**Kick-off: micro steering servo for small rock crawlers**

Owners of 1/30-scale radio-controlled rock crawlers wedge their front wheels against stones and strip the steering servos. We want to sell them a stronger micro steering servo, 1,500 a year. It should sell for about €60, so it may cost us €28 to make, with tooling spread over three years.

**Performance at 6 V**
- 0.127 N m at stall, 0.042 N m held without limit, 1,200 degrees/s running free.
- 180 degrees of travel for pulses of 0.5 to 2.5 ms.
- Supply of 5 to 6 V from the receiver, 4 W at most. A wheel may stay jammed for minutes without harm to the servo.
- Less than 2 degrees of play at the horn.

**What the truck fixes**
- The steering horn has a servo saver, which takes the shocks. It fits a 28-tooth, 3.9 mm spline with an M1.6 screw. Its ball is 10 mm from the axis. Owners push it on by hand, with up to 100 N.
- The chassis needs two 1.6 mm through holes, 10 mm apart, in a line parallel to the body and 7.15 mm to one side of the output axis. One is 1.2 mm ahead of that axis, the other 8.8 mm behind. The chassis posts meet the servo 10.1 mm below the tip of the output.
- Room: body 17 mm long, with at most 4.5 mm ahead of the output axis; 9.5 mm wide, or 14.5 mm over the mounting points; 27 mm high to the tip of the output. The lead may leave underneath.
- The receiver is 90 mm away and has three 0.64 mm square pins at 2.54 mm pitch.
- At most 9 g with the lead.

The servo is for dry ground and need not be waterproof.

We are a general precision shop: sheet metal, printing, machining, moulding in plastic and metal, gear hobbing from module 0.3 up, and electronics assembly. Foundries, heat treaters, coaters and catalogue suppliers are on call.

**Design reasoning**

The horn's ball is 10 mm out, so stall puts 12.7 N on the steering link and the same sideways on the output. Full speed is 200 rpm. A brushed coreless motor of 7 x 10 mm can stand upright in a body under 9.5 mm wide. With its usual winding of 5.2 ohms it runs free at 40,700 rpm, which asks for a ratio near 200:1 but leaves next to nothing for the drag of the gears. So I order it with a tenth fewer turns of thicker wire: 4.2 ohms, 1.49 mN m at 1.43 A and 45,500 rpm.

**Two hundred to one in a narrow body**

Three stages would need 5.85:1 each. With nine teeth on the last pinion and module 0.2, the output wheel would have 53 teeth and measure 10.6 mm, wider than the whole body may be. Four stages do it: 9:48, 12:51, 13:37 and 9:28, or 200.7:1.

Four meshes in a row on separate axes would span 14.8 mm between motor and output, and 21 mm with the end wheel and motor can. The limit is 17. So I fold the train onto two axes 3.78 mm apart. The first and third gears turn on a fixed pin; the second turns on the output's own axis, under the output gear. The motor stands 3.42 mm beyond the pin. The largest wheel is 6.2 mm across and clears the front wall by 0.15 mm, and the body ends 3.8 mm ahead of the output axis.

Our hobs start at module 0.3. At 3.78 mm centres that leaves 25 teeth per pair, say 9:16, and four such stages give only 10:1. The modules have to be 0.12 to 0.2. I have the three compound gears and the output gear metal injection moulded, with the cost of their tools spread over 4,500 servos. The motor pinion is a slice of drawn brass pinion wire and needs no mould.

The electrics cost 0.35 ohm in bridge, shunt and lead, so the motor stalls at 6 / 4.55 = 1.32 A and 1.37 mN m. Through 200.7:1 the rated stall needs an efficiency of 0.46, and I expect about 0.7 from a greased train. The controller therefore caps the winding near 0.92 A, which is 0.92² x 4.55 = 3.9 W. Once the motor turns, the same current at full voltage would draw 0.92 x 6 = 5.5 W. So the controller also keeps duty cycle times winding current under 0.65 A, or 3.9 W; the stall needs 0.64 A of that.

**Where the stall force goes**

The last mesh works at a radius of 2.86 mm, so its teeth carry 0.127 / 0.00286 = 44 N, or 48 N along the line of action. Over a 2.3 mm face this gives a flank pressure of about 1,650 MPa at the pitch point, and I estimate up to 1,900 at the worst point. Only hardened steel will do: case-hardened 16MnCr5 for the compound gears, hardened stainless 420 for the output gear, whose spline stands in the open.

The pin is 0.8 mm thick. Taken as a point load, 48 N bends it with 63 N mm, or 1,250 MPa, so it is a hardened, ground pin held at both ends. A thicker one would eat into the gears: under the loaded pinions the rims are already only 0.87 of the tooth depth.

The output turns in a bronze bush of 4 x 5 mm in the cover. I would like a 4 x 7 mm ball bearing there, but the recesses for the two front screw heads come within 3.4 mm of the axis and would cut into its seat. The bush carries about 50 N on 4 x 1 mm, or 12 MPa, at low speed.

The lower bearing is a separate 1.2 mm shaft of hardened 100Cr6, keyed and bonded into the output gear. It runs in a flanged bush in the deck, carries the second gear and turns the position sensor beneath. When someone pushes the horn on, the force runs through the shaft's tip and its 2.4 mm collar to the bush flange. At 100 N the collar presses with 34 MPa, and no gear face is loaded.

For position I use a 6 mm potentiometer with a hollow rotor. A magnetic sensor would need a magnet and another chip, and the cost aim speaks against both.

**Keeping the horn still**

Play in the last mesh reaches the horn in full; play at the motor is divided by nearly 38. So backlash falls from 0.04 mm at the motor to 0.015 mm at the output. Tooth by tooth that adds up to about 0.56 degrees at the horn. Bore clearances bring my estimate to between 1.1 and 1.3.

A lug on the output gear meets the cover 95 degrees either side of neutral, 5 degrees beyond the commanded travel. The saver takes shocks, so there is no clutch.

**A case in three slices**

The case carries the gear centres and takes the motor's heat. Zinc casting would add more than 4 g and break the mass limit. Moulded or cast cases also mean three more tools at only 1,500 a year, and the bearing seats would still need machining. I mill all three sections from 6061-T6 and anodise them black.

The bottom section encloses the board. The middle one seats motor and potentiometer from below and has the deck on top. The cover holds the gears, the upper bush and the two chassis ears. A 0.9 mm spigot aligns cover and middle; two lips align middle and bottom. Four M1 screws clamp the stack, two from above at the front and two from below at the back. There are no seals, since the servo runs dry.

The board lies flat under the motor, soldered straight to the motor's tags and the potentiometer's legs, so there is no inner wiring. It carries a microcontroller, a four-transistor bridge and a current shunt. A polyester spacer keeps its copper off the motor can and a film covers the case floor behind the lead exit. Three 0.9 mm wires leave through a silicone grommet trapped under the board and end in a standard plug.

**Putting it together**

Pin and deck bush are pressed in first and the shaft goes down through the bush. The potentiometer comes up onto the shaft's lower flat. The motor, with pinion, spacer and board already on it, follows from below, and the potentiometer's legs set its angle. The lead is soldered on before the bottom section closes. Then the first, second and third gears and the output gear drop in from above, all greased, and the retaining compound in the output gear sets under the closed cover, with both bearings in line.

The cover comes off with four screws. Since output gear and shaft are bonded, the train then comes out as a set: this is a poor servo for changing single gears.

**Against the brief**

- Stall torque, 0.127 N m: to be tested. The motor can reach it at a gear efficiency of 0.46, but staying within 4 W takes about 0.68. If the train gives less, the ratio must rise, at the cost of speed. The cap is set on a tester.
- Lasting torque, 0.042 N m: to be tested. It needs about 0.39 A, or 0.6 W in the winding.
- Jammed wheel: to be tested. After 0.5 s above 0.4 A without motion the controller drops to 0.4 A. This protection is firmware only, so a watchdog must free the bridge if it hangs. The winding's temperature at 0.7 W has to be worked out first.
- Speed: to be tested. Behind the electrics the motor runs free at 45,100 rpm, which is 45,100 / 200.7 x 6 = 1,348 degrees/s. That leaves 1.37 x 148 / 1,348 = 0.15 mN m for the drag of the greased train, which is not yet measured. The usual winding would give 1,208 degrees/s, and 0.01 mN m of drag would use up that margin. I keep the ratio because torque matters more to a crawler, and take the speed from the winding.
- Travel and pulses: the stops leave room for 180 degrees; the answer to 0.5 to 2.5 ms is firmware, to be tested.
- Supply: 5 to 6 V isn't shown until the ratings of regulator and bridge are checked at both ends; 4 W to be tested. The capped stall takes 3.9 W if the train reaches 0.7, and uncapped the motor would draw 7.9 W. In motion the limit of 0.65 A from the supply has to hold it to 3.9 W. Both limits are firmware.
- Play under 2 degrees: to be tested.
- Horn push of 100 N: to be tested. The collar takes it at 34 MPa, but from the deck it reaches the ears through the M1 screws, with 100 x 10.3 / 13.15 / 2 = 39 N on each front one. Their preload has to be set above that.
- Spline, horn screw, chassis holes and post height: met, with 28 teeth on 3.9 mm, M1.6, 1.6 mm holes 10 mm apart at 7.15 mm, 1.2 ahead and 8.8 behind, and posts 24.3 - 14.2 = 10.1 mm below the tip.
- Room: met. The body is 15.2 x 8.6 mm of 17 x 9.5, with 3.8 of 4.5 ahead of the axis, 12.85 of 14.5 over the ears and 24.3 of 27 to the output's tip.
- Lead: met, about 115 mm with the three-pole plug, for a receiver 90 mm away.
- Mass: met, but loosely known. I enter 7.3 g; a sum of the pieces with the whole lead comes nearer 8, of 9 allowed.
- Cost: not costed, so the €28 stays open until parts, work and moulds are summed. The bought motor and potentiometer, the pinion wire and a case without moulds serve it.

Three places have little margin: the gear rims, the last mesh's flanks, and 0.3 mm of cover between the gear room and each front screw recess. Before release I have to work out the stress in rims and wall, and the flanks' limit at the hardness ordered. I will look there first after endurance runs.

design.py (build123d, millimetres) builds the pieces and their assembly, and ends with product, the parts list, where each made piece names the folder of its shop programs. Its other words: bodies: what moves as one, the first standing still; joins: how the copies of a body hold; joints: a tree, each at 0 in the pose drawn; couples: gears, screws, belts and cables; cables: drawn only; order: each copy with the way it comes from, and how far; show: about six seconds of the product at work; stands: false if it is held, hung or bolted down; mounted: what a wall, door or bench holds; yearly: how many are made in a year; spec: the ratings, loads, sizes and flows of such a product; drives: what moves each axis.

FILE: design.py
"""Aluminium micro steering servo: a milled three-part case with side ears, four spur stages, a coreless motor and a potentiometer."""
import math
from collections import namedtuple

from build123d import *


# Case. The output axis is at x = y = 0; heights named _Z count from the underside of the case.
CASE_L, CASE_W, CASE_H, OVER_EARS = 15.2, 8.6, 21.45, 12.85
SIDE, FRONT = CASE_W / 2, -3.8
BACK = FRONT + CASE_L
MID_Y = (FRONT + BACK) / 2
CORNER_R, EDGE_BREAK = 0.3, 0.1
BOTTOM_H, MIDDLE_H = 7.0, 6.5
COVER_Z = BOTTOM_H + MIDDLE_H
ROOM_WALL, FRONT_WALL, ROOM_R = 0.7, 0.55, 1.75  # the rooms in cover and bottom case
ROOM_CUT_FRONT, ROOM_CUT_BACK = 2.1, 2.85  # their corners leave metal for the screws
ROOM_X, ROOM_FRONT = SIDE - ROOM_WALL, FRONT + FRONT_WALL
SPIGOT_H, LIP_H, SPIGOT_PLAY, LEAD_IN = 0.9, 0.6, 0.02, 0.15

# Top cover; heights count from its own underside.
COVER_H = CASE_H - COVER_Z
ROOF_H, ROOF_X, ROOF_CHAMFER, ROOF_RUN_OUT = 5.4, -3.6, 0.25, 5.0
BOSS_H, BOSS_R, BOSS_CHAMFER = 7.5, 3.85, 0.3
LOBE_ANGLE, LOBE_R = 30, 1.45
RING_D, RING_FILLET, SHAFT_HOLE = 6.5, 0.4, 4.3
LEDGE_H, RECESS_R = 3.6, 1.0
EAR_UNDER, EAR_T, EAR_R, EAR_ROOT_R = 0.7, 4.0, 1.4, 2.0
EAR_PITCH, EAR_HOLE, EAR_FLANK_OUT, EAR_FLANK_IN = 10.0, 1.6, 15, 27
EAR_TOP = EAR_UNDER + EAR_T
EAR_X = SIDE - OVER_EARS + EAR_R
EAR_HOLES = [(EAR_X, MID_Y + way * EAR_PITCH / 2) for way in (-1, 1)]
GEAR_ROOM_H, VAULT_H, VAULT_R, PINION_ROOM_R = 3.3, 4.3, 3.08, 1.4
STOP_R, STOP_ARC = 0.8, 95  # lug and recess share one end radius and meet face to face

# Case screws: two M1 x 14 pan heads from above, and two M1 x 15 countersunk ones from below.
SCREW_D, SCREW_PITCH, SCREW_L, SCREW_HEAD_D, SCREW_HEAD_H = 1.0, 0.25, 14.0, 1.6, 0.6
CROSS_L, CROSS_W, CROSS_DEPTH, HEAD_R = 1.0, 0.25, 0.4, 0.4
SCREW_CLEAR, SCREW_GRIP, TAP_PAST, DRILL_PAST = 1.1, 2.0, 0.4, 0.9
FRONT_SCREWS = [(way * 3.35, -2.85) for way in (-1, 1)]
BACK_SCREWS, BACK_SCREW_L = [(way * 3.2, 10.3) for way in (-1, 1)], 15.0
FRONT_SEAT_Z = COVER_Z + LEDGE_H
FRONT_THREAD_Z = FRONT_SEAT_Z - SCREW_L + SCREW_GRIP

# Gear train, 200 : 1, from the motor on. The backlash is wide in the fast meshes and close in the last, where the horn feels it
Mesh = namedtuple("Mesh", "module pinion wheel centres pinion_shift pinion_d wheel_d face backlash")
MOTOR_CENTRES, PIN_Y = 3.42, 3.78
MESHES = [
    Mesh(0.12, 9, 48, MOTOR_CENTRES, 0.45, 1.41, 5.88, 0.45, 0.04),
    Mesh(0.12, 12, 51, PIN_Y, 0.55, 1.81, 6.2, 0.7, 0.035),
    Mesh(0.15, 13, 37, PIN_Y, 0.6, 2.42, 5.7, 1.15, 0.025),
    Mesh(0.2, 9, 28, PIN_Y, 0.55, 2.38, 5.94, 2.3, 0.015),
]
PRESSURE_ANGLE, TIP_CLEARANCE, PINION_ROUND, WHEEL_ROUND = 20, 0.04, 0.3, 0.55  # the height of the roots' rounds is in modules
RATIOS = [mesh.wheel / mesh.pinion for mesh in MESHES]
FACES = [mesh.face for mesh in MESHES]
MOTOR_Y = PIN_Y + MOTOR_CENTRES
WHEEL_GAP, END_PLAY = 0.25, 0.1  # with every gear at the end of its float, the wheels stay 0.1 apart
DECK_Z, DECK_T, PAD_D, PAD_H, WHEEL_POCKET_R = 13.7, 1.0, 1.8, 0.15, 3.1  # the first wheel turns in a pocket of the spigot
SPIGOT_Z, UNDER_DECK_Z = COVER_Z + SPIGOT_H, DECK_Z - DECK_T
WHEEL_Z = [DECK_Z + PAD_H + sum(FACES[:k]) + k * WHEEL_GAP for k in range(4)]
GEAR_H = [WHEEL_Z[2] - WHEEL_Z[0], WHEEL_Z[3] - WHEEL_Z[1] - END_PLAY / 2, WHEEL_Z[3] + FACES[3] + END_PLAY / 2 - WHEEL_Z[2]]
GEAR_CEILING_H = WHEEL_Z[2] + GEAR_H[2] + END_PLAY - COVER_Z
PIN_D, PIN_L, PIN_SEAT_L, PIN_VENT = 0.8, 7.4, 0.85, 0.5
PIN_SEAT, PIN_GUIDE, PIN_GUIDE_H = 0.79, 0.81, 7.0  # pressed down to a shoulder in the deck, and a slip fit in the cover
PIN_Z = WHEEL_Z[0] - PIN_SEAT_L
GEAR_BORES, BORE_BREAK = [0.82, 1.22, 0.81], 0.05
PINION_L, PINION_BORE, PINION_BORE_L, PINION_VENT = 1.4, 0.62, 1.1, 0.4  # bonded on the motor's shaft, whose tip meets the bore's floor

# Output: the servo saver's 28-tooth spline with an M1.6 screw.
SPLINE_TEETH, SPLINE_D, SPLINE_ROOT_D, SPLINE_L, SPLINE_TOP_Z, SPLINE_CHAMFER = 28, 3.9, 3.55, 2.5, 24.3, 0.3
HORN_SCREW_D, HORN_SCREW_PITCH, HORN_SINK_D = 1.6, 0.35, 2.3
HORN_THREAD_L, HORN_DRILL_L = 3.2, 4.0
OUTPUT_H = SPLINE_TOP_Z - WHEEL_Z[3]
JOURNAL_D, HUB_D, HUB_H, LUG_REACH = 3.985, 4.5, 0.65, 2.98
SOCKET_DEPTH, SOCKET_PLAY = 2.0, 0.02  # the flatted socket for the sensor shaft; retaining compound fills its play
BUSH_BORE, BUSH_SEAT, BUSH_L, BUSH_PRESS = 4.0, 5.0, 1.2, 0.025
BUSH_Z = WHEEL_Z[3] + FACES[3] + HUB_H + END_PLAY
STOP_RECESS_H = BUSH_Z + END_PLAY - COVER_Z
TRAVEL = 180

# The sensor shaft is the output's lower journal and the second gear's axle; its collar sets the output's thrust on the deck bush
SHAFT_D, SHAFT_FLAT, UPPER_FLAT_L, LOWER_FLAT_L, TIP_GAP = 1.2, 0.2, 1.0, 1.7, 0.3
THRUST_Z, COLLAR_D, COLLAR_T, SHOULDER_D = 13.3, 2.4, 0.3, 1.45
SHOULDER_H, SHAFT_TOP = WHEEL_Z[1] - THRUST_Z, WHEEL_Z[3] + SOCKET_DEPTH - THRUST_Z
DECK_BUSH_BORE, DECK_BUSH_SEAT, DECK_BUSH_FLANGE, DECK_BUSH_FLANGE_T, DECK_BUSH_L = 1.21, 2.0, 2.5, 0.3, 1.1
COLLAR_ROOM_D = 2.6

# Potentiometer, whose rotor grips the shaft's lower end
POT_D, POT_H, POT_FLOOR, POT_TAB_W, POT_TAB_L, POT_ROTOR_D, POT_ROTOR_H, POT_GRIP = 6.0, 2.5, 0.4, 2.3, 0.5, 2.4, 1.9, 0.02
POT_TOP_Z = THRUST_Z - DECK_BUSH_L - END_PLAY
POT_Z = POT_TOP_Z - POT_H
POT_LEGS = [(2.4, k * 1.0) for k in (-1, 0, 1)]
SHAFT_FOOT = POT_Z + POT_FLOOR + TIP_GAP - THRUST_Z

# Coreless motor 7 x 10, and the seats under the deck
MOTOR_D, MOTOR_L, MOTOR_SHAFT_D, MOTOR_SHAFT_L = 7.0, 10.0, 0.6, 2.0
MOTOR_PILOT, MOTOR_NOSE_D, MOTOR_NOSE_H, MOTOR_CAP_H = 2.0, 1.98, 0.6, 1.2
ROTOR_PLAY = 0.02
MOTOR_TAGS = [(way * 1.45, 1.8) for way in (-1, 1)]  # both on one side of the axis, so that the board fits in one polarity only
POT_SEAT, MOTOR_SEAT, TAB_SLOT_W, BAY_R, BAY_H, LIP_REACH, LIP_BACK = 6.1, 7.1, 2.5, 3.1, 3.2, 0.25, 5.0

# Board, spacer, film and lead exit
SPACER_D, SPACER_T, SPACER_NOTCH = 6.8, 0.2, 1.5
FLOOR_T, BOARD_T, BOARD_GAP, BOARD_HOLE, LEG_D, SOLDER_TAIL = 0.5, 0.8, 0.2, 0.5, 0.3, 0.5
BOARD_Z = UNDER_DECK_Z - MOTOR_L - SPACER_T - BOARD_T
FILM_T, FILM_GAP, FILM_FRONT, FILM_R = 0.1, 0.3, -0.1, 0.5
WIRE_D, WIRE_PITCH, LEAD_Y, EXIT_D, GROMMET_D, GROMMET_SLOT = 0.9, 1.0, -1.6, 2.0, 2.6, 0.75
WIRES = [(k * WIRE_PITCH, LEAD_Y) for k in (1, 0, -1)]  # signal, plus, ground

# Receiver plug: three sockets for 0.64 square pins at 2.54 pitch; lengths count from the wire end.
PLUG_PITCH, PLUG_PIN, PLUG_W, PLUG_T, PLUG_L, PLUG_CHAMFER = 2.54, 0.64, 7.8, 2.5, 14.0, 0.3
GRIP_L, GRIP_T, CAVITY, CAVITY_L = 4.9, 0.6, 1.7, 13.2
LATCH_ROOT, LATCH_TIP, LATCH_W, WINDOW_END, WINDOW_W, SLIT_W = 5.4, 8.2, 1.95, 10.6, 1.7, 0.3
CONTACT_FROM, CONTACT_BOX_L, SOCKET_L, CRIMP_D, CRIMP_L = 3.0, 2.4, 3.4, 1.3, 2.0

CASE_AT = (0, 0, 12.2)
PLUG_AT, PLUG_ALONG, PLUG_ACROSS = (13.8, 14.6, -9.8), (-0.71, 0.36, 0.61), (0.24, 0.93, -0.27)
RIBBON = [
    ((-0.2, -2.8, -4.2), (-1.0, -0.1, -0.2)), ((1.0, -4.4, -6.4), (-0.7, 0.1, -0.7)), ((3.1, -6.5, -7.6), (-0.1, 0.6, -0.8)),
    ((5.7, -7.7, -9.3), (0.2, 0.9, -0.4)), ((9.5, -9.4, -10.4), (0.3, 1.0, 0.2)), ((13.2, -9.6, -11.3), (0.1, 0.9, 0.4)),
    ((16.7, -9.9, -10.8), (-0.1, 0.9, 0.5)), ((19.5, -10.7, -8.5), (0.2, 1.0, 0.1)), ((21.0, -11.9, -4.1), (0.8, 0.6, 0.1)),
    ((19.1, -11.1, -1.1), (0.6, 0.4, 0.6)), ((15.5, -9.1, -0.7), (0.3, 0.8, 0.6)), ((12.2, -7.1, -3.2), (0.3, 0.9, 0.4)),
    ((12.2, -4.6, -8.0), (0.2, 0.9, 0.5)), ((15.3, -3.6, -11.1), (0.1, 0.9, 0.4)), ((18.6, -3.9, -11.0), (0.1, 0.9, 0.4)),
    ((21.0, -5.3, -8.2), (0.4, 0.9, 0.1)), ((21.6, -5.9, -4.0), (0.9, 0.5, 0.1)), ((19.8, -4.9, -1.2), (0.7, 0.5, 0.5)),
    ((16.8, -2.6, -1.0), (0.5, 0.7, 0.5)), ((13.2, 2.2, -5.6), (0.5, 0.8, 0.4)), ((13.6, 3.9, -9.3), (0.3, 0.9, 0.5)),
    ((16.0, 3.8, -11.3), (0.1, 0.9, 0.4)), ((19.1, 3.5, -11.0), (-0.1, 1.0, -0.1)), ((20.8, 4.7, -9.7), (0.2, 0.9, -0.5)),
    ((20.7, 6.9, -8.5), (0.6, 0.6, -0.4)), ((18.4, 10.2, -9.2), (0.8, 0.6, 0.2)),
]

ON_BASE = (Align.CENTER, Align.CENTER, Align.MIN)


def level(z):
    return Plane.XY.offset(z)


def polar(radius, degrees):
    return radius * math.cos(math.radians(degrees)), radius * math.sin(math.radians(degrees))


def case_outline():
    with BuildSketch() as outline:
        with Locations((0, MID_Y)):
            RectangleRounded(CASE_W, CASE_L, CORNER_R)
    return outline.sketch


def room_outline(inset=0.0):
    """The eight-sided room in the cover; the spigot follows it at an inset."""
    back = BACK - ROOM_WALL
    half = [(ROOM_X - ROOM_CUT_FRONT, ROOM_FRONT), (ROOM_X, ROOM_FRONT + ROOM_CUT_FRONT), (ROOM_X, back - ROOM_CUT_BACK), (ROOM_X - ROOM_CUT_BACK, back)]
    with BuildSketch() as outline:
        Polygon(*half, *[(-a, b) for a, b in reversed(half)], align=None)
        if inset:
            offset(amount=-inset, kind=Kind.INTERSECTION)
        fillet(outline.vertices(), ROOM_R - inset)
    return outline.sketch


def well_outline(inset=0.0):
    """The room in the bottom case, which ends round behind the motor; lips, board and film follow it at an inset."""
    half = [(ROOM_X - ROOM_CUT_FRONT, ROOM_FRONT), (ROOM_X, ROOM_FRONT + ROOM_CUT_FRONT), (ROOM_X, MOTOR_Y)]
    with BuildSketch() as outline:
        with BuildLine():
            Polyline(*[(-a, b) for a, b in reversed(half)], *half)
            ThreePointArc((ROOM_X, MOTOR_Y), (0, MOTOR_Y + ROOM_X), (-ROOM_X, MOTOR_Y))
        make_face()
        if inset:
            offset(amount=-inset, kind=Kind.INTERSECTION)
        fillet([v for v in outline.vertices() if v.Y < 0], ROOM_R - inset)
    return outline.sketch


def eared_outline():
    """The cover at the level of its two mirrored ears."""
    out, inner = (math.radians(flank) for flank in (EAR_FLANK_OUT, EAR_FLANK_IN))
    reach = -SIDE - EAR_X
    with BuildSketch() as outline:
        with BuildLine():
            y = EAR_HOLES[0][1]
            tip_out = (EAR_X - EAR_R * math.sin(out), y - EAR_R * math.cos(out))
            tip_in = (EAR_X - EAR_R * math.sin(inner), y + EAR_R * math.cos(inner))
            root_out = (-SIDE, y - EAR_R / math.cos(out) - reach * math.tan(out))
            root_in = (-SIDE, y + EAR_R / math.cos(inner) + reach * math.tan(inner))
            Polyline(tip_out, root_out, root_in, tip_in)
            ThreePointArc(tip_in, (EAR_X - EAR_R, y), tip_out)
        make_face()
        mirror(about=Plane.XZ.offset(-MID_Y))
        add(case_outline())
        fillet([v for v in outline.vertices() if abs(v.X + SIDE) < 0.01 and abs(v.Y - MID_Y) < EAR_PITCH / 2], EAR_ROOT_R)
    return outline.sketch


def boss_outline():
    """The round boss, drawn out into a lobe over the gear pin."""
    lobe_y = (BOSS_R - LOBE_R) / math.sin(math.radians(LOBE_ANGLE))
    (bx, by), (lx, ly) = polar(BOSS_R, LOBE_ANGLE), polar(LOBE_R, LOBE_ANGLE)
    with BuildSketch() as outline:
        with BuildLine():
            ThreePointArc((-bx, by), (0, -BOSS_R), (bx, by))
            Line((bx, by), (lx, lobe_y + ly))
            ThreePointArc((lx, lobe_y + ly), (0, lobe_y + LOBE_R), (-lx, lobe_y + ly))
            Line((-lx, lobe_y + ly), (-bx, by))
        make_face()
    return outline.sketch


def ledge_outline():
    """What is cut away at the near corners for the screw heads."""
    x, y = FRONT_SCREWS[1]
    with BuildSketch() as outline:
        with Locations((0, y)):
            Rectangle(2 * SIDE, 2 * RECESS_R, align=(Align.CENTER, Align.MAX))
        Circle(BOSS_R, mode=Mode.SUBTRACT)
        with Locations(*FRONT_SCREWS):
            Circle(RECESS_R)
            Rectangle(2 * RECESS_R, 2 * RECESS_R, align=(Align.CENTER, Align.MAX))
        with Locations((x, y)):
            Rectangle(2 * RECESS_R, 2 * RECESS_R, align=(Align.MIN, Align.CENTER))
    return outline.sketch


def slot_outline(radius, to_y):
    """A round-ended slot from the output axis backward."""
    with BuildSketch() as outline:
        with Locations((0, to_y / 2)):
            SlotCenterToCenter(to_y, 2 * radius, rotation=90)
    return outline.sketch


def stop_outline():
    """The arc recess in which the output gear's lug runs."""
    with BuildSketch() as outline:
        with BuildLine(mode=Mode.PRIVATE):
            middle = CenterArc((0, 0), VAULT_R - STOP_R, -90 - STOP_ARC, 2 * STOP_ARC)
        SlotArc(middle, 2 * STOP_R)
    return outline.sketch


def lead_outline(width):
    """A slot round the three wires."""
    with BuildSketch() as outline:
        SlotCenterToCenter(2 * WIRE_PITCH, width)
    return outline.sketch


def hub_outline():
    """The output gear's thrust hub with the stop lug."""
    with BuildSketch() as outline:
        with Locations((0, STOP_R - VAULT_R)):
            Circle(STOP_R)
        Circle(LUG_REACH, mode=Mode.INTERSECT)
        Circle(HUB_D / 2)
    return outline.sketch


def shaft_profile():
    """The sensor shaft as (radius, height) from its foot up: journal, collar, the shoulder under the second gear, and axle."""
    r, collar, shoulder = SHAFT_D / 2, COLLAR_D / 2, SHOULDER_D / 2
    return [(r - LEAD_IN, SHAFT_FOOT), (r, SHAFT_FOOT + LEAD_IN), (r, 0), (collar, 0), (collar, COLLAR_T), (shoulder, COLLAR_T),
            (shoulder, SHOULDER_H), (r, SHOULDER_H), (r, SHAFT_TOP - LEAD_IN), (r - LEAD_IN, SHAFT_TOP)]


def flat_outline(play=0.0):
    """What a flat takes off the sensor shaft, toward +x; in a hole, with the hole's play."""
    with BuildSketch() as outline:
        with Locations(((SHAFT_D + play) / 2 - SHAFT_FLAT, 0)):
            Rectangle(SHAFT_D, SHAFT_D, align=(Align.MIN, Align.CENTER))
    return outline.sketch


def flatted_hole(play):
    with BuildSketch() as outline:
        Circle((SHAFT_D + play) / 2)
        add(flat_outline(play), mode=Mode.SUBTRACT)
    return outline.sketch


def involute(angle):
    return math.tan(angle) - angle


def gear_outline(module, teeth, shift, tip, root, root_round, first_tooth, backlash=0.0):
    """Involute spur teeth between two radii, with round roots; the first tooth points to the angle given."""
    alpha = math.radians(PRESSURE_ANGLE)
    base = module * teeth / 2 * math.cos(alpha)
    half = lambda r: math.degrees((math.pi / 2 + 2 * shift * math.tan(alpha) - backlash / module) / teeth + involute(alpha) - involute(math.acos(min(1, base / r))))
    foot = root + root_round * module
    start = max(base, foot)
    flank = [start + (tip - start) * (k / 4) ** 1.5 for k in range(5)]
    with BuildLine() as tooth:
        for way in (-1, 1):
            Spline([polar(r, way * half(r)) for r in flank])
            if foot < base:
                Line(polar(foot, way * half(base)), polar(base, way * half(base)))
        ThreePointArc(polar(tip, -half(tip)), (tip, 0), polar(tip, half(tip)))
        ThreePointArc(polar(foot, half(foot)), polar(root, 180 / teeth), polar(foot, 360 / teeth - half(foot)))
    with BuildSketch() as outline:
        make_face([place * edge for place in PolarLocations(0, teeth, first_tooth) for edge in tooth.edges()])
    return outline.sketch


# Where each mesh's wheel lies, seen from its pinion.
MESH_WAYS = [270, 270, 90, 270]


def pinion_outline(stage):
    mesh = MESHES[stage]
    root = mesh.centres - mesh.wheel_d / 2 - TIP_CLEARANCE
    return gear_outline(mesh.module, mesh.pinion, mesh.pinion_shift, mesh.pinion_d / 2, root, PINION_ROUND, MESH_WAYS[stage])


def wheel_outline(stage):
    """The wheel takes the backlash, and the shift that the centres leave to it."""
    mesh, alpha = MESHES[stage], math.radians(PRESSURE_ANGLE)
    teeth = mesh.pinion + mesh.wheel
    working = math.acos(mesh.module * teeth / 2 * math.cos(alpha) / mesh.centres)
    shift = (involute(working) - involute(alpha)) * teeth / 2 / math.tan(alpha) - mesh.pinion_shift
    root = mesh.centres - mesh.pinion_d / 2 - TIP_CLEARANCE
    return gear_outline(mesh.module, mesh.wheel, shift, mesh.wheel_d / 2, root, WHEEL_ROUND, MESH_WAYS[stage] + 180 + 180 / mesh.wheel, mesh.backlash)


def spline_outline():
    step = 360 / SPLINE_TEETH
    tooth = [(SPLINE_ROOT_D, -0.42), (SPLINE_D, -0.16), (SPLINE_D, 0.16), (SPLINE_ROOT_D, 0.42)]
    with BuildSketch() as outline:
        Polygon(*[polar(d / 2, (k + share) * step) for k in range(SPLINE_TEETH) for d, share in tooth], align=None)
    return outline.sketch


def drill_section(*steps):
    """Half the section of a drilled hole from z = 0 down: (diameter, depth) for each step, then the drill's point."""
    points, top = [(0, 0)], 0
    for diameter, depth in steps:
        points += [(diameter / 2, -top), (diameter / 2, -depth)]
        top = depth
    with BuildSketch(Plane.XZ) as section:
        Polygon(*points, (0, -top - 0.18 * diameter), align=None)
    return section.sketch


def drilled(*steps):
    with BuildPart() as hole:
        revolve(drill_section(*steps), Axis.Z)
    return hole.part


def rim(part, z):
    """The outer edges of the flat face at this height."""
    return [edge for face in part.faces().filter_by(Plane.XY) if abs(face.center().Z - z) < 1e-4 for edge in face.outer_wire().edges()]


def mouth(part, z):
    """The edges of the largest opening in the flat face at this height."""
    face = max((f for f in part.faces().filter_by(Plane.XY) if abs(f.center().Z - z) < 1e-4), key=lambda f: f.area)
    return max(face.inner_wires(), key=lambda wire: wire.length).edges()


def make_top_cover():
    with BuildPart() as cover:
        # Walls and roof; the roof's chamfer runs out on the ear side where the boss is in the cutter's way
        extrude(case_outline(), ROOF_H)
        with Locations((ROOF_X, MID_Y, EAR_TOP)):
            Box(CASE_W, CASE_L, ROOF_H, align=(Align.MAX, Align.CENTER, Align.MIN), mode=Mode.SUBTRACT)
        chamfer(rim(cover, ROOF_H), ROOF_CHAMFER)
        chamfer(rim(cover, 0), EDGE_BREAK)
        with Locations((ROOF_X, 0, EAR_TOP)):
            Box(SIDE, ROOF_RUN_OUT, ROOF_H - EAR_TOP, align=Align.MIN)
        with Locations((0, 0, EAR_TOP)):
            Box(SIDE, -FRONT, ROOF_H, align=(Align.MAX, Align.MAX, Align.MIN), mode=Mode.SUBTRACT)
        # Ears, with their top edges broken
        extrude(level(EAR_UNDER) * eared_outline(), EAR_T)
        chamfer([edge for edge in rim(cover, EAR_TOP) if edge.center().X < ROOF_X - EDGE_BREAK], EDGE_BREAK)
        with Locations(*[(x, y, EAR_TOP) for x, y in EAR_HOLES]):
            CounterSinkHole(EAR_HOLE / 2, EAR_HOLE / 2 + EDGE_BREAK, counter_sink_angle=90)
        # Boss, flush with the near face, and its ring
        extrude(level(LEDGE_H) * boss_outline(), BOSS_H - LEDGE_H)
        chamfer(rim(cover, BOSS_H), BOSS_CHAMFER)
        split(bisect_by=Plane.XZ.offset(-FRONT), keep=Keep.BOTTOM)
        with Locations((0, 0, BOSS_H)):
            Cylinder(RING_D / 2, COVER_H - BOSS_H, align=ON_BASE)
        fillet(rim(cover, COVER_H), RING_FILLET)
        # Ledges for the two screws that enter from above
        extrude(level(LEDGE_H) * ledge_outline(), COVER_H, mode=Mode.SUBTRACT)
        with Locations(*FRONT_SCREWS):
            Hole(SCREW_CLEAR / 2)
        # Gear room, stop recess, bush seat and pin guide
        extrude(room_outline(), GEAR_ROOM_H, mode=Mode.SUBTRACT)
        chamfer(mouth(cover, 0), LEAD_IN)
        extrude(slot_outline(VAULT_R, MOTOR_Y), VAULT_H, mode=Mode.SUBTRACT)
        Cylinder(VAULT_R, GEAR_CEILING_H, align=ON_BASE, mode=Mode.SUBTRACT)
        extrude(slot_outline(PINION_ROOM_R, PIN_Y), GEAR_CEILING_H, mode=Mode.SUBTRACT)
        extrude(stop_outline(), STOP_RECESS_H, mode=Mode.SUBTRACT)
        Cylinder(BUSH_SEAT / 2, BUSH_Z + BUSH_L - COVER_Z, align=ON_BASE, mode=Mode.SUBTRACT)
        Hole(SHAFT_HOLE / 2)
        with Locations(Location((0, PIN_Y), (180, 0, 0))):
            add(drilled((PIN_GUIDE, PIN_GUIDE_H)), mode=Mode.SUBTRACT)
        with Locations((0, PIN_Y, GEAR_CEILING_H)):
            Cone(PIN_GUIDE / 2 + EDGE_BREAK, PIN_GUIDE / 2, EDGE_BREAK, align=ON_BASE, mode=Mode.SUBTRACT)
        # M1 threads for the two screws that enter from below
        with Locations(*[Location(at, (180, 0, 0)) for at in BACK_SCREWS]):
            add(drilled((SCREW_D, SCREW_GRIP + TAP_PAST), (SCREW_D - SCREW_PITCH, SCREW_GRIP + DRILL_PAST)), mode=Mode.SUBTRACT)
    return cover.part


def lip_outline():
    """Two lips that enter the bottom case along its sides and reach a little into its cut corners."""
    front = ROOM_FRONT + ROOM_CUT_FRONT - LIP_REACH
    with BuildSketch() as outline:
        add(well_outline(SPIGOT_PLAY))
        with Locations((0, (front + LIP_BACK) / 2)):
            Rectangle(CASE_W, LIP_BACK - front, mode=Mode.INTERSECT)
            Rectangle(2 * BAY_R, CASE_L, mode=Mode.SUBTRACT)
    return outline.sketch


def make_middle_case():
    top, deck, pad, under_deck, pot_top = (z - BOTTOM_H for z in (SPIGOT_Z, DECK_Z, WHEEL_Z[0], UNDER_DECK_Z, POT_TOP_Z))
    with BuildPart() as middle:
        extrude(case_outline(), MIDDLE_H)
        chamfer(rim(middle, 0) + rim(middle, MIDDLE_H), EDGE_BREAK)
        # The cover's spigot, with the first wheel's pocket and the pad that carries that gear
        extrude(level(MIDDLE_H) * room_outline(SPIGOT_PLAY), SPIGOT_H)
        chamfer(rim(middle, top), LEAD_IN)
        with Locations((0, PIN_Y, deck)):
            Cylinder(WHEEL_POCKET_R, SPIGOT_H, align=ON_BASE, mode=Mode.SUBTRACT)
            Cylinder(PAD_D / 2, PAD_H, align=ON_BASE)
        extrude(lip_outline(), -LIP_H)
        # Seats of potentiometer and motor, the slot for the potentiometer's tab, and the bay over the board
        Cylinder(POT_SEAT / 2, pot_top, align=ON_BASE, mode=Mode.SUBTRACT)
        with Locations((0, MOTOR_Y)):
            Cylinder(MOTOR_SEAT / 2, under_deck, align=ON_BASE, mode=Mode.SUBTRACT)
            Hole(MOTOR_PILOT / 2)
        extrude(slot_outline(TAB_SLOT_W / 2, MOTOR_Y), pot_top, mode=Mode.SUBTRACT)
        extrude(slot_outline(BAY_R, PIN_Y), BAY_H, mode=Mode.SUBTRACT)
        # Seats of deck bush and gear pin, each with a shoulder
        with Locations((0, 0, top)):
            CounterBoreHole(DECK_BUSH_SEAT / 2, COLLAR_ROOM_D / 2, SPIGOT_Z - THRUST_Z + DECK_BUSH_FLANGE_T)
        with Locations((0, PIN_Y, pad)):
            CounterBoreHole(PIN_VENT / 2, PIN_SEAT / 2, PIN_SEAT_L)
            CounterSinkHole(PIN_VENT / 2, PIN_SEAT / 2 + BORE_BREAK, counter_sink_angle=90)
        with Locations(*FRONT_SCREWS, *BACK_SCREWS):
            Hole(SCREW_CLEAR / 2)
    return middle.part


def make_bottom_case():
    clear = BOTTOM_H - FRONT_THREAD_Z
    with BuildPart() as bottom:
        extrude(case_outline(), BOTTOM_H)
        chamfer(rim(bottom, 0) + rim(bottom, BOTTOM_H), EDGE_BREAK)
        extrude(level(FLOOR_T) * well_outline(), BOTTOM_H, mode=Mode.SUBTRACT)
        chamfer(mouth(bottom, BOTTOM_H), LEAD_IN)
        # Lead exit
        extrude(Pos(0, LEAD_Y) * lead_outline(EXIT_D), FLOOR_T, mode=Mode.SUBTRACT)
        # M1 threads at the near end, countersunk holes at the far end
        with Locations(*[(x, y, BOTTOM_H) for x, y in FRONT_SCREWS]):
            add(drilled((SCREW_CLEAR, clear), (SCREW_D, clear + SCREW_GRIP + TAP_PAST), (SCREW_D - SCREW_PITCH, clear + SCREW_GRIP + DRILL_PAST)), mode=Mode.SUBTRACT)
        with Locations(*[Location(at, (180, 0, 0)) for at in BACK_SCREWS]):
            CounterSinkHole(SCREW_CLEAR / 2, SCREW_HEAD_D / 2, counter_sink_angle=90)
    return bottom.part


# The steel gears are metal injection moulded, since the shop's hobs begin at module 0.3
def compound_gear(stage):
    """The wheel of this mesh with the pinion of the next on top of it; the bore's lead-in is underneath."""
    with BuildPart() as gear:
        extrude(wheel_outline(stage), FACES[stage])
        extrude(pinion_outline(stage + 1), GEAR_H[stage])
        Hole(GEAR_BORES[stage] / 2)
        chamfer(mouth(gear, 0), BORE_BREAK)
    return gear.part


def make_first_gear():
    return compound_gear(0)


def make_second_gear():
    return compound_gear(1)


def make_third_gear():
    return compound_gear(2)


def make_output_gear():
    spline_from = OUTPUT_H - SPLINE_L
    with BuildPart() as gear:
        # Spline with its chamfered end, on the journal
        extrude(level(spline_from) * spline_outline(), SPLINE_L)
        with BuildSketch(Plane.XZ):
            Polygon((SPLINE_D / 2 - SPLINE_CHAMFER, OUTPUT_H), (SPLINE_D / 2 + SPLINE_CHAMFER, OUTPUT_H - 2 * SPLINE_CHAMFER), (SPLINE_D / 2 + SPLINE_CHAMFER, OUTPUT_H), align=None)
        revolve(axis=Axis.Z, mode=Mode.SUBTRACT)
        Cylinder(JOURNAL_D / 2, spline_from, align=ON_BASE)
        # Wheel, thrust hub and stop lug
        extrude(wheel_outline(3), FACES[3])
        extrude(level(FACES[3]) * hub_outline(), HUB_H)
        # Socket for the sensor shaft: a round pilot, then the flat; the shaft's tip bears on its floor
        Cylinder((SHAFT_D + SOCKET_PLAY) / 2, SOCKET_DEPTH - UPPER_FLAT_L + END_PLAY, align=ON_BASE, mode=Mode.SUBTRACT)
        chamfer(mouth(gear, 0), EDGE_BREAK)
        extrude(flatted_hole(SOCKET_PLAY), SOCKET_DEPTH, mode=Mode.SUBTRACT)
        # Countersunk M1.6 thread for the saver's screw
        with Locations((0, 0, OUTPUT_H)):
            add(drilled((HORN_SCREW_D, HORN_THREAD_L), (HORN_SCREW_D - HORN_SCREW_PITCH, HORN_DRILL_L)), mode=Mode.SUBTRACT)
            CounterSinkHole(HORN_SCREW_D / 2, HORN_SINK_D / 2, HORN_THREAD_L, counter_sink_angle=90)
    return gear.part


def make_sensor_shaft():
    """Its thrust face is at z = 0; the flats key it to the output gear above and the potentiometer below"""
    with BuildPart() as shaft:
        with BuildSketch(Plane.XZ):
            Polygon((0, SHAFT_FOOT), *shaft_profile(), (0, SHAFT_TOP), align=None)
        revolve(axis=Axis.Z)
        extrude(level(SHAFT_FOOT) * flat_outline(), LOWER_FLAT_L, mode=Mode.SUBTRACT)
        extrude(level(SHAFT_TOP) * flat_outline(), -UPPER_FLAT_L, mode=Mode.SUBTRACT)
    return shaft.part


def make_motor_pinion():
    with BuildPart() as pinion:
        extrude(pinion_outline(0), PINION_L)
        Hole(PINION_VENT / 2)
        Cylinder(PINION_BORE / 2, PINION_BORE_L, align=ON_BASE, mode=Mode.SUBTRACT)
        chamfer(mouth(pinion, 0), BORE_BREAK)
    return pinion.part


def make_output_bush():
    with BuildPart() as bush:
        Cylinder((BUSH_SEAT + BUSH_PRESS) / 2, BUSH_L, align=ON_BASE)
        Hole(BUSH_BORE / 2)
        chamfer(bush.edges().filter_by(GeomType.CIRCLE), EDGE_BREAK)
    return bush.part


def make_deck_bush():
    """The output's lower bearing; the top of its flange, at z = 0, takes the thrust"""
    with BuildPart() as bush:
        with Locations((0, 0, -DECK_BUSH_L)):
            Cylinder((DECK_BUSH_SEAT + BUSH_PRESS) / 2, DECK_BUSH_L, align=ON_BASE)
        chamfer(rim(bush, -DECK_BUSH_L), EDGE_BREAK)
        with Locations((0, 0, -DECK_BUSH_FLANGE_T)):
            Cylinder(DECK_BUSH_FLANGE / 2, DECK_BUSH_FLANGE_T, align=ON_BASE)
        Hole(DECK_BUSH_BORE / 2)
        chamfer(mouth(bush, 0), EDGE_BREAK)
    return bush.part


def make_gear_pin():
    with BuildPart() as pin:
        Cylinder(PIN_D / 2, PIN_L, align=ON_BASE)
        chamfer(pin.edges().filter_by(GeomType.CIRCLE), EDGE_BREAK)
    return pin.part


def make_control_board():
    with BuildPart() as board:
        extrude(well_outline(BOARD_GAP), BOARD_T)
        with Locations(*WIRES, *POT_LEGS, *[(x, MOTOR_Y + y) for x, y in MOTOR_TAGS]):
            Hole(BOARD_HOLE / 2)
    return board.part


def film_outline():
    with BuildSketch() as outline:
        add(well_outline(FILM_GAP))
        with Locations((0, FILM_FRONT)):
            Rectangle(CASE_W, CASE_L, align=(Align.CENTER, Align.MAX), mode=Mode.SUBTRACT)
        fillet(outline.vertices().group_by(Axis.Y)[0], FILM_R)
    return outline.sketch


def make_insulating_film():
    with BuildPart() as film:
        extrude(film_outline(), FILM_T)
    return film.part


def spacer_outline():
    """A disc with a notch for each of the motor's tags."""
    with BuildSketch() as outline:
        Circle(SPACER_D / 2)
        for x, y in MOTOR_TAGS:
            SlotCenterPoint((2 * x, 2 * y), (x, y), SPACER_NOTCH, mode=Mode.SUBTRACT)
    return outline.sketch


def make_motor_spacer():
    """Self-adhesive; it seats the board on the motor and keeps its copper off the can"""
    with BuildPart() as spacer:
        extrude(spacer_outline(), SPACER_T)
    return spacer.part


def make_grommet():
    with BuildPart() as grommet:
        extrude(lead_outline(EXIT_D), FLOOR_T)
        extrude(level(FLOOR_T) * lead_outline(GROMMET_D), BOARD_Z - FLOOR_T)
        extrude(lead_outline(GROMMET_SLOT), BOARD_Z, mode=Mode.SUBTRACT)
    return grommet.part


def make_motor():
    """The can, with its front face at z = 0, its centring nose and its two solder tags."""
    with BuildPart() as motor:
        with Locations((0, 0, -MOTOR_L)):
            Cylinder(MOTOR_D / 2, MOTOR_L, align=ON_BASE)
        chamfer(motor.edges().filter_by(GeomType.CIRCLE), LEAD_IN)
        Cylinder(MOTOR_NOSE_D / 2, MOTOR_NOSE_H, align=ON_BASE)
        chamfer(rim(motor, MOTOR_NOSE_H), LEAD_IN)
        with Locations((0, 0, MOTOR_CAP_H - MOTOR_L)):
            Cylinder(MOTOR_SHAFT_D / 2 + ROTOR_PLAY, 2 * MOTOR_L, align=ON_BASE, mode=Mode.SUBTRACT)
        with BuildSketch(level(-MOTOR_L)):
            with Locations(*MOTOR_TAGS):
                Circle(LEG_D / 2)
        extrude(amount=BOARD_Z - SOLDER_TAIL - UNDER_DECK_Z + MOTOR_L)
        chamfer(rim(motor, BOARD_Z - SOLDER_TAIL - UNDER_DECK_Z), EDGE_BREAK)
    return motor.part


def make_motor_rotor():
    with BuildPart() as rotor:
        with Locations((0, 0, MOTOR_CAP_H - MOTOR_L)):
            Cylinder(MOTOR_SHAFT_D / 2, MOTOR_L - MOTOR_CAP_H + MOTOR_SHAFT_L, align=ON_BASE)
        chamfer(rim(rotor, MOTOR_SHAFT_L), BORE_BREAK)
    return rotor.part


def make_potentiometer():
    with BuildPart() as pot:
        Cylinder(POT_D / 2, POT_H, align=ON_BASE)
        chamfer(rim(pot, POT_H), LEAD_IN)
        Box(POT_TAB_W, POT_D / 2 + POT_TAB_L, POT_H - LEAD_IN, align=(Align.CENTER, Align.MIN, Align.MIN))
        with Locations((0, 0, POT_H)):
            Hole(POT_ROTOR_D / 2 + ROTOR_PLAY, POT_H - POT_FLOOR)
        with BuildSketch():
            with Locations(*POT_LEGS):
                Circle(LEG_D / 2)
        extrude(amount=BOARD_Z - SOLDER_TAIL - POT_Z)
        chamfer(rim(pot, BOARD_Z - SOLDER_TAIL - POT_Z), EDGE_BREAK)
    return pot.part


def make_potentiometer_rotor():
    with BuildPart() as rotor:
        Cylinder(POT_ROTOR_D / 2, POT_ROTOR_H, align=ON_BASE)
        extrude(flatted_hole(-POT_GRIP), POT_ROTOR_H, mode=Mode.SUBTRACT)
        chamfer(mouth(rotor, POT_ROTOR_H), LEAD_IN)
    return rotor.part


def cross_outline():
    with BuildSketch() as outline:
        Rectangle(CROSS_L, CROSS_W)
        Rectangle(CROSS_W, CROSS_L)
    return outline.sketch


def make_case_screw():
    with BuildPart() as screw:
        Cylinder(SCREW_HEAD_D / 2, SCREW_HEAD_H, align=ON_BASE)
        fillet(rim(screw, SCREW_HEAD_H), HEAD_R)
        with Locations((0, 0, -SCREW_L)):
            Cylinder(SCREW_D / 2, SCREW_L, align=ON_BASE)
        chamfer(rim(screw, -SCREW_L), SCREW_PITCH / 2)
        extrude(level(SCREW_HEAD_H) * cross_outline(), -CROSS_DEPTH, mode=Mode.SUBTRACT)
    return screw.part


def make_bottom_screw():
    """Countersunk, with the top of its head at z = 0."""
    head = (SCREW_HEAD_D - SCREW_D) / 2
    with BuildPart() as screw:
        with Locations((0, 0, -BACK_SCREW_L)):
            Cylinder(SCREW_D / 2, BACK_SCREW_L, align=ON_BASE)
        chamfer(rim(screw, -BACK_SCREW_L), SCREW_PITCH / 2)
        with Locations((0, 0, -head)):
            Cone(SCREW_D / 2, SCREW_HEAD_D / 2, head, align=ON_BASE)
        extrude(cross_outline(), -CROSS_DEPTH / 2, mode=Mode.SUBTRACT)
    return screw.part


def make_plug_housing():
    """The wires enter at z = 0; the latch fingers are on the -y face."""
    face, wall = Plane.XZ.offset(PLUG_T / 2), (PLUG_T - CAVITY) / 2
    with BuildPart() as plug:
        Box(PLUG_W, PLUG_T, PLUG_L, align=ON_BASE)
        chamfer(rim(plug, PLUG_L), PLUG_CHAMFER)
        with Locations((0, PLUG_T / 2)):
            Box(PLUG_W, GRIP_T, GRIP_L, align=(Align.CENTER, Align.MIN, Align.MIN))
        with GridLocations(PLUG_PITCH, 0, 3, 1):
            Box(CAVITY, CAVITY, CAVITY_L, align=ON_BASE, mode=Mode.SUBTRACT)
            Box(PLUG_PIN + SLIT_W, PLUG_PIN + SLIT_W, PLUG_L, align=ON_BASE, mode=Mode.SUBTRACT)
        # Windows over the contacts, and the slits that free the three latch fingers
        with BuildSketch(face):
            with Locations((0, LATCH_ROOT)):
                Rectangle(2 * PLUG_PITCH + LATCH_W + SLIT_W, LATCH_TIP + SLIT_W - LATCH_ROOT, align=(Align.CENTER, Align.MIN))
                with GridLocations(PLUG_PITCH, 0, 3, 1):
                    Rectangle(WINDOW_W, WINDOW_END - LATCH_ROOT, align=(Align.CENTER, Align.MIN))
                    Rectangle(LATCH_W, LATCH_TIP - LATCH_ROOT, align=(Align.CENTER, Align.MIN), mode=Mode.SUBTRACT)
        extrude(amount=-wall - SLIT_W, mode=Mode.SUBTRACT)
    return plug.part


def make_socket_contact():
    length = CAVITY_L - CONTACT_FROM
    with BuildPart() as contact:
        Cylinder(CRIMP_D / 2, CRIMP_L, align=ON_BASE)
        Cylinder(WIRE_D / 2, length, align=ON_BASE)
        with Locations((0, 0, LATCH_TIP - CONTACT_FROM)):
            Cylinder(CAVITY / 2, (WINDOW_END - LATCH_TIP) / 2, align=ON_BASE)
        with Locations((0, 0, length - CONTACT_BOX_L)):
            Box(CAVITY, CAVITY, CONTACT_BOX_L, align=ON_BASE)
        with Locations((0, 0, length - SOCKET_L)):
            Box(PLUG_PIN, PLUG_PIN, SOCKET_L, align=ON_BASE, mode=Mode.SUBTRACT)
        Cylinder(WIRE_D / 2, CRIMP_L / 2, align=ON_BASE, mode=Mode.SUBTRACT)
    return contact.part


def at(x=0.0, y=0.0, z=0.0):
    """A point of the case, in the product's frame."""
    return list(Vector(CASE_AT) + Vector(x, y, z))


PLUG_Z = Vector(PLUG_ALONG).normalized()
PLUG = Plane(at(*PLUG_AT), x_dir=PLUG_Z.cross(Vector(PLUG_ACROSS)).cross(PLUG_Z), z_dir=PLUG_Z)


def wire_way(k):
    """From the board through the grommet and the coils to the contact: k is -1 for signal, 0 for plus and 1 for ground."""
    x, y = WIRES[k + 1]
    points = [Vector(at(x, y, BOARD_Z)), Vector(at(x, y, -WIRE_D))]
    points += [Vector(at(*middle)) + Vector(across).normalized() * k * WIRE_D for middle, across in RIBBON]
    points += [PLUG.from_local_coords((k * PLUG_PITCH, 0, z)) for z in (0, CONTACT_FROM + CRIMP_L / 2)]
    between = [((b - a).normalized() + (c - b).normalized()).normalized() for a, b, c in zip(points[1:], points[2:], points[3:-1])]
    ways = [Vector(0, 0, -1)] * 2 + between + [PLUG_Z] * 2
    return [["case", list(point), list(way)] for point, way in zip(points, ways)]

if __name__ == "__main__":
    screw, bottom_screw, contact = make_case_screw(), make_bottom_screw(), make_socket_contact()
    assembly = Compound(children=[
        Location(at()) * make_bottom_case(),  # Bottom case-1
        Location(at(z=BOTTOM_H)) * make_middle_case(),  # Middle case-1
        Location(at(z=COVER_Z)) * make_top_cover(),  # Top cover-1
        *[Location(at(x, y, FRONT_SEAT_Z)) * screw for x, y in FRONT_SCREWS],  # Case screw
        *[Location(at(x, y), (180, 0, 0)) * bottom_screw for x, y in BACK_SCREWS],  # Bottom screw
        Location(at(z=BUSH_Z)) * make_output_bush(),  # Output bush-1
        Location(at(z=WHEEL_Z[3])) * make_output_gear(),  # Output gear-1
        Location(at(z=THRUST_Z)) * make_sensor_shaft(),  # Sensor shaft-1
        Location(at(0, PIN_Y, WHEEL_Z[2])) * make_third_gear(),  # Third gear-1
        Location(at(z=WHEEL_Z[1])) * make_second_gear(),  # Second gear-1
        Location(at(0, PIN_Y, WHEEL_Z[0])) * make_first_gear(),  # First gear-1
        Location(at(0, PIN_Y, PIN_Z)) * make_gear_pin(),  # Gear pin-1
        Location(at(z=THRUST_Z)) * make_deck_bush(),  # Deck bush-1
        Location(at(0, MOTOR_Y, UNDER_DECK_Z + MOTOR_SHAFT_L - PINION_BORE_L)) * make_motor_pinion(),  # Motor pinion-1
        Location(at(0, MOTOR_Y, UNDER_DECK_Z)) * make_motor(),  # Motor-1
        Location(at(0, MOTOR_Y, UNDER_DECK_Z)) * make_motor_rotor(),  # Motor rotor-1
        Location(at(0, MOTOR_Y, BOARD_Z + BOARD_T)) * make_motor_spacer(),  # Motor spacer-1
        Location(at(z=POT_Z)) * make_potentiometer(),  # Potentiometer-1
        Location(at(z=POT_Z + POT_FLOOR)) * make_potentiometer_rotor(),  # Potentiometer rotor-1
        Location(at(z=BOARD_Z)) * make_control_board(),  # Control board-1
        Location(at(z=FLOOR_T)) * make_insulating_film(),  # Insulating film-1
        Location(at(0, LEAD_Y)) * make_grommet(),  # Grommet-1
        Location(PLUG) * make_plug_housing(),  # Plug housing-1
        *[Location(PLUG) * Pos(k * PLUG_PITCH, 0, CONTACT_FROM) * contact for k in (-1, 0, 1)],  # Socket contact
    ])

UP, DOWN = [0, 0, 1], [0, 0, -1]
CASE_ALLOY, GEAR_STEEL, BLACK = "aluminium 6061-T6", "case-hardening steel 16MnCr5", "black anodised"
MOTOR = "coreless brushed DC motor 7 x 10, 6 V, 4.2 Ohm, 1.43 A and 1.49 mN m at stall, 45500 rpm at 0.13 A, wound to order"
POT = "servo potentiometer 6 mm, 5 kOhm linear over 220 deg, hollow rotor"
RECEIVER_PLUG = "servo plug, 3 pole, 2.54 mm pitch, 3 A"
STALL_NM, LASTING_NM, SPEED = 0.127, 0.042, 1200

product = {
    "name": "Aluminium micro RC servo",
    "yearly": 1500,
    "pieces": {
        "Top cover": {"folder": "top_cover", "material": CASE_ALLOY, "finish": BLACK},
        "Middle case": {"folder": "middle_case", "material": CASE_ALLOY, "finish": BLACK},
        "Bottom case": {"folder": "bottom_case", "material": CASE_ALLOY, "finish": BLACK},
        "Output gear": {"folder": "output_gear", "material": "stainless steel 420", "finish": "stainless steel"},
        "Sensor shaft": {"folder": "sensor_shaft", "material": "bearing steel 100Cr6", "finish": "steel"},
        "Third gear": {"folder": "third_gear", "material": GEAR_STEEL, "finish": "blackened steel"},
        "Second gear": {"folder": "second_gear", "material": GEAR_STEEL, "finish": "blackened steel"},
        "First gear": {"folder": "first_gear", "material": GEAR_STEEL, "finish": "blackened steel"},
        "Motor pinion": {"folder": "motor_pinion", "material": "brass C360", "finish": "brass"},
        "Output bush": {"folder": "output_bush", "material": "phosphor bronze", "finish": "bronze"},
        "Deck bush": {"folder": "deck_bush", "material": "phosphor bronze", "finish": "bronze"},
        "Control board": {"folder": "control_board", "material": "FR4", "finish": "green plastic"},
        "Insulating film": {"folder": "insulating_film", "material": "PET", "finish": "#c8862a plastic"},
        "Motor spacer": {"folder": "motor_spacer", "material": "PET", "finish": "#c8862a plastic"},
        "Gear pin": {"bought": "hardened and ground pin 0.8 h5 x 7.4", "material": "bearing steel 100Cr6", "finish": "steel"},
        "Case screw": {"bought": "cross-recessed pan head screw M1 x 14, thread lock", "material": "bolt steel 23MnB4", "finish": "blackened steel",
                       "threads": [{"male": True, "d": SCREW_D, "pitch": SCREW_PITCH, "from": [0, 0, 0], "to": [0, 0, -SCREW_L]}]},
        "Bottom screw": {"bought": "cross-recessed countersunk screw M1 x 15, thread lock", "material": "bolt steel 23MnB4", "finish": "blackened steel",
                         "threads": [{"male": True, "d": SCREW_D, "pitch": SCREW_PITCH, "from": [0, 0, -SCREW_HEAD_H], "to": [0, 0, -BACK_SCREW_L]}]},
        "Motor": {"bought": MOTOR, "material": "steel", "finish": "nickel", "grams": 1.65},
        "Motor rotor": {"bought": MOTOR, "material": "steel", "finish": "steel", "grams": 0.03},
        "Potentiometer": {"bought": POT, "material": "PBT-GF30", "finish": "#2f7d4f plastic", "grams": 0.13},
        "Potentiometer rotor": {"bought": POT, "material": "acetal (POM)", "finish": "white plastic", "grams": 0.02},
        "Grommet": {"bought": "grommet for 3 x 0.9 ribbon", "material": "silicone", "finish": "black rubber"},
        "Plug housing": {"bought": RECEIVER_PLUG, "material": "PA6", "finish": "black plastic"},
        "Socket contact": {"bought": RECEIVER_PLUG, "material": "phosphor bronze", "finish": "nickel", "grams": 0.04},
    },
    "bodies": {
        "case": ["Middle case-1"],
        "output": ["Output gear-1", "Sensor shaft-1", "Potentiometer rotor-1"],
        "third gear": ["Third gear-1"],
        "second gear": ["Second gear-1"],
        "first gear": ["First gear-1"],
        "rotor": ["Motor rotor-1", "Motor pinion-1"],
    },
    "joins": [
        ["Output bush-1", "Top cover-1", "press"],
        ["Deck bush-1", "Middle case-1", "press"],
        ["Gear pin-1", "Middle case-1", "press"],
        ["Motor pinion-1", "Motor rotor-1", "glue"],
        ["Output gear-1", "Sensor shaft-1", "glue"],
        ["Potentiometer rotor-1", "Sensor shaft-1", "press"],
        ["Motor spacer-1", "Motor-1", "glue"],
        ["Motor-1", "Middle case-1", "glue"],
        ["Potentiometer-1", "Middle case-1", "glue"],
        ["Insulating film-1", "Bottom case-1", "glue"],
        ["Control board-1", "Motor-1", "solder"],
        ["Control board-1", "Potentiometer-1", "solder"],
    ],
    "joints": [
        # The range is the controller's; the lug meets the cover 5 degrees beyond each end.
        {"name": "output", "type": "hinge", "on": "case", "moves": "output", "at": at(z=BUSH_Z), "axis": UP, "range": [-TRAVEL / 2, TRAVEL / 2]},
        {"name": "third gear", "type": "hinge", "on": "case", "moves": "third gear", "at": at(0, PIN_Y, WHEEL_Z[2]), "axis": UP},
        # The second gear runs on the sensor shaft; its hinge, on the same axis, is counted from the case
        {"name": "second gear", "type": "hinge", "on": "case", "moves": "second gear", "at": at(z=WHEEL_Z[1]), "axis": UP},
        {"name": "first gear", "type": "hinge", "on": "case", "moves": "first gear", "at": at(0, PIN_Y, WHEEL_Z[0]), "axis": UP},
        {"name": "rotor", "type": "hinge", "on": "case", "moves": "rotor", "at": at(0, MOTOR_Y, UNDER_DECK_Z), "axis": UP},
    ],
    "couples": [
        {"follows": "third gear", "drive": "output", "ratio": -RATIOS[3], "between": ["Third gear-1", "Output gear-1"]},
        {"follows": "second gear", "drive": "third gear", "ratio": -RATIOS[2], "between": ["Second gear-1", "Third gear-1"]},
        {"follows": "first gear", "drive": "second gear", "ratio": -RATIOS[1], "between": ["First gear-1", "Second gear-1"]},
        {"follows": "rotor", "drive": "first gear", "ratio": -RATIOS[0], "between": ["Motor pinion-1", "First gear-1"]},
    ],
    # Behind the 0.35 Ohm of bridge, shunt and lead the motor stalls at 1.32 A and 1.37 mN m, and runs free at 45100 rpm: 60 degrees of the output in 0.045 s, before the train's drag.
    # Through 200 : 1 the peak needs an efficiency of 0.46; the greased train has about 0.7, so the controller caps the current, near 0.92 A, where the tester reads the peak.
    # It also keeps duty cycle times current under 0.65 A, so that the turning motor draws no more than 3.9 W at 6 V.
    "drives": [{"joint": "output", "by": ["Motor-1", "Motor rotor-1"], "rated": LASTING_NM, "peak": STALL_NM, "speed": SPEED}],
    # Rail +3V3: 5 mA from the regulator U2, for the controller U1 and the potentiometer.
    # Motor: H-bridge Q1 to Q4 (1.7 A), interlocked by Q5 and Q6; it coasts for 5 microseconds between drive and brake. The motor's two tags are soldered into the board at M1.
    # Stall: the controller's ADC reads the shunt R6. After 0.5 s above 0.4 A without motion it holds the motor to 0.4 A, 0.7 W in the winding.
    # Potentiometer: its three legs are soldered into the board at RV1; the wiper goes to the controller's ADC.
    # Command: pulses of 0.5 to 2.5 ms on the white wire, through R1 to the controller's capture input. There is no brake and no stop button.
    "cables": [{"d": WIRE_D, "finish": finish, "through": wire_way(k)} for k, finish in ((-1, "white plastic"), (0, "black plastic"), (1, "black plastic"))],
    "order": [
        {"put": ["Middle case-1"]},
        # Each bush is sized with a burnishing pin once it is pressed in.
        {"put": ["Gear pin-1", "Deck bush-1"], "from": UP, "travel": 10},
        # Journals, bores, thrust faces and teeth take a film of synthetic lithium grease with PTFE, NLGI 2, as each piece goes in: 0.03 g in all.
        {"put": ["Sensor shaft-1"], "from": UP, "travel": 10},
        # The shaft is held down and turned to meet the wiper's flat; it centres the potentiometer while the adhesive sets.
        {"put": ["Potentiometer-1", "Potentiometer rotor-1"], "from": DOWN, "travel": 15},
        {"group": "motor", "steps": [
            {"put": ["Motor-1", "Motor rotor-1"]},
            {"put": ["Motor pinion-1"], "from": UP, "travel": 5},
            {"put": ["Motor spacer-1"], "from": DOWN, "travel": 5},
            {"put": ["Control board-1"], "from": DOWN, "travel": 5},
        ]},
        # The motor goes in soldered to the board, which the potentiometer's legs clock before the motor's adhesive sets.
        {"put": ["@motor"], "from": DOWN, "travel": 15},
        {"group": "bottom", "steps": [{"put": ["Bottom case-1"]}, {"put": ["Insulating film-1"], "from": UP, "travel": 10}, {"put": ["Grommet-1"], "from": UP, "travel": 10}]},
        {"put": ["@bottom"], "from": DOWN, "travel": 10},
        {"put": ["First gear-1"], "from": UP, "travel": 10},
        {"put": ["Second gear-1"], "from": UP, "travel": 10},
        {"put": ["Third gear-1"], "from": UP, "travel": 10},
        # The retaining compound in the output gear's socket sets under the closed cover, with both journals in line.
        {"put": ["Output gear-1"], "from": UP, "travel": 12},
        {"group": "cover", "steps": [{"put": ["Top cover-1"]}, {"put": ["Output bush-1"], "from": DOWN, "travel": 10}]},
        {"put": ["@cover"], "from": UP, "travel": 15},
        {"put": ["Case screw-1", "Case screw-2"], "from": UP, "travel": 22},
        {"put": ["Bottom screw-1", "Bottom screw-2"], "from": DOWN, "travel": 17},
        # The lead is threaded through bottom case and grommet and soldered to the board before the board goes in; its plug stands last here
        {"put": ["Plug housing-1", "Socket contact-1", "Socket contact-2", "Socket contact-3"], "from": [1, 0, 0], "travel": 15},
    ],
    "show": [
        {"move": {"output": TRAVEL / 2}, "seconds": 1.2},
        {"move": {"output": -TRAVEL / 2}, "seconds": 2.0},
        {"move": {"output": 35}, "seconds": 1.2},
        {"move": {"output": -35}, "seconds": 0.8},
        {"move": {"output": 0}, "seconds": 0.8},
    ],
    # The chassis holds the ears; the plug lies at the end of the lead. The horn and its screw belong to the vehicle.
    "stands": False,
    "mounted": ["Top cover-1"],
    "spec": {"grams": 7.3, "volts": 6, "watts": 4, "mates": [["Output gear-1", "M1.6"]], "loads": [{"joint": "output", "newton_metres": STALL_NM}]},
}
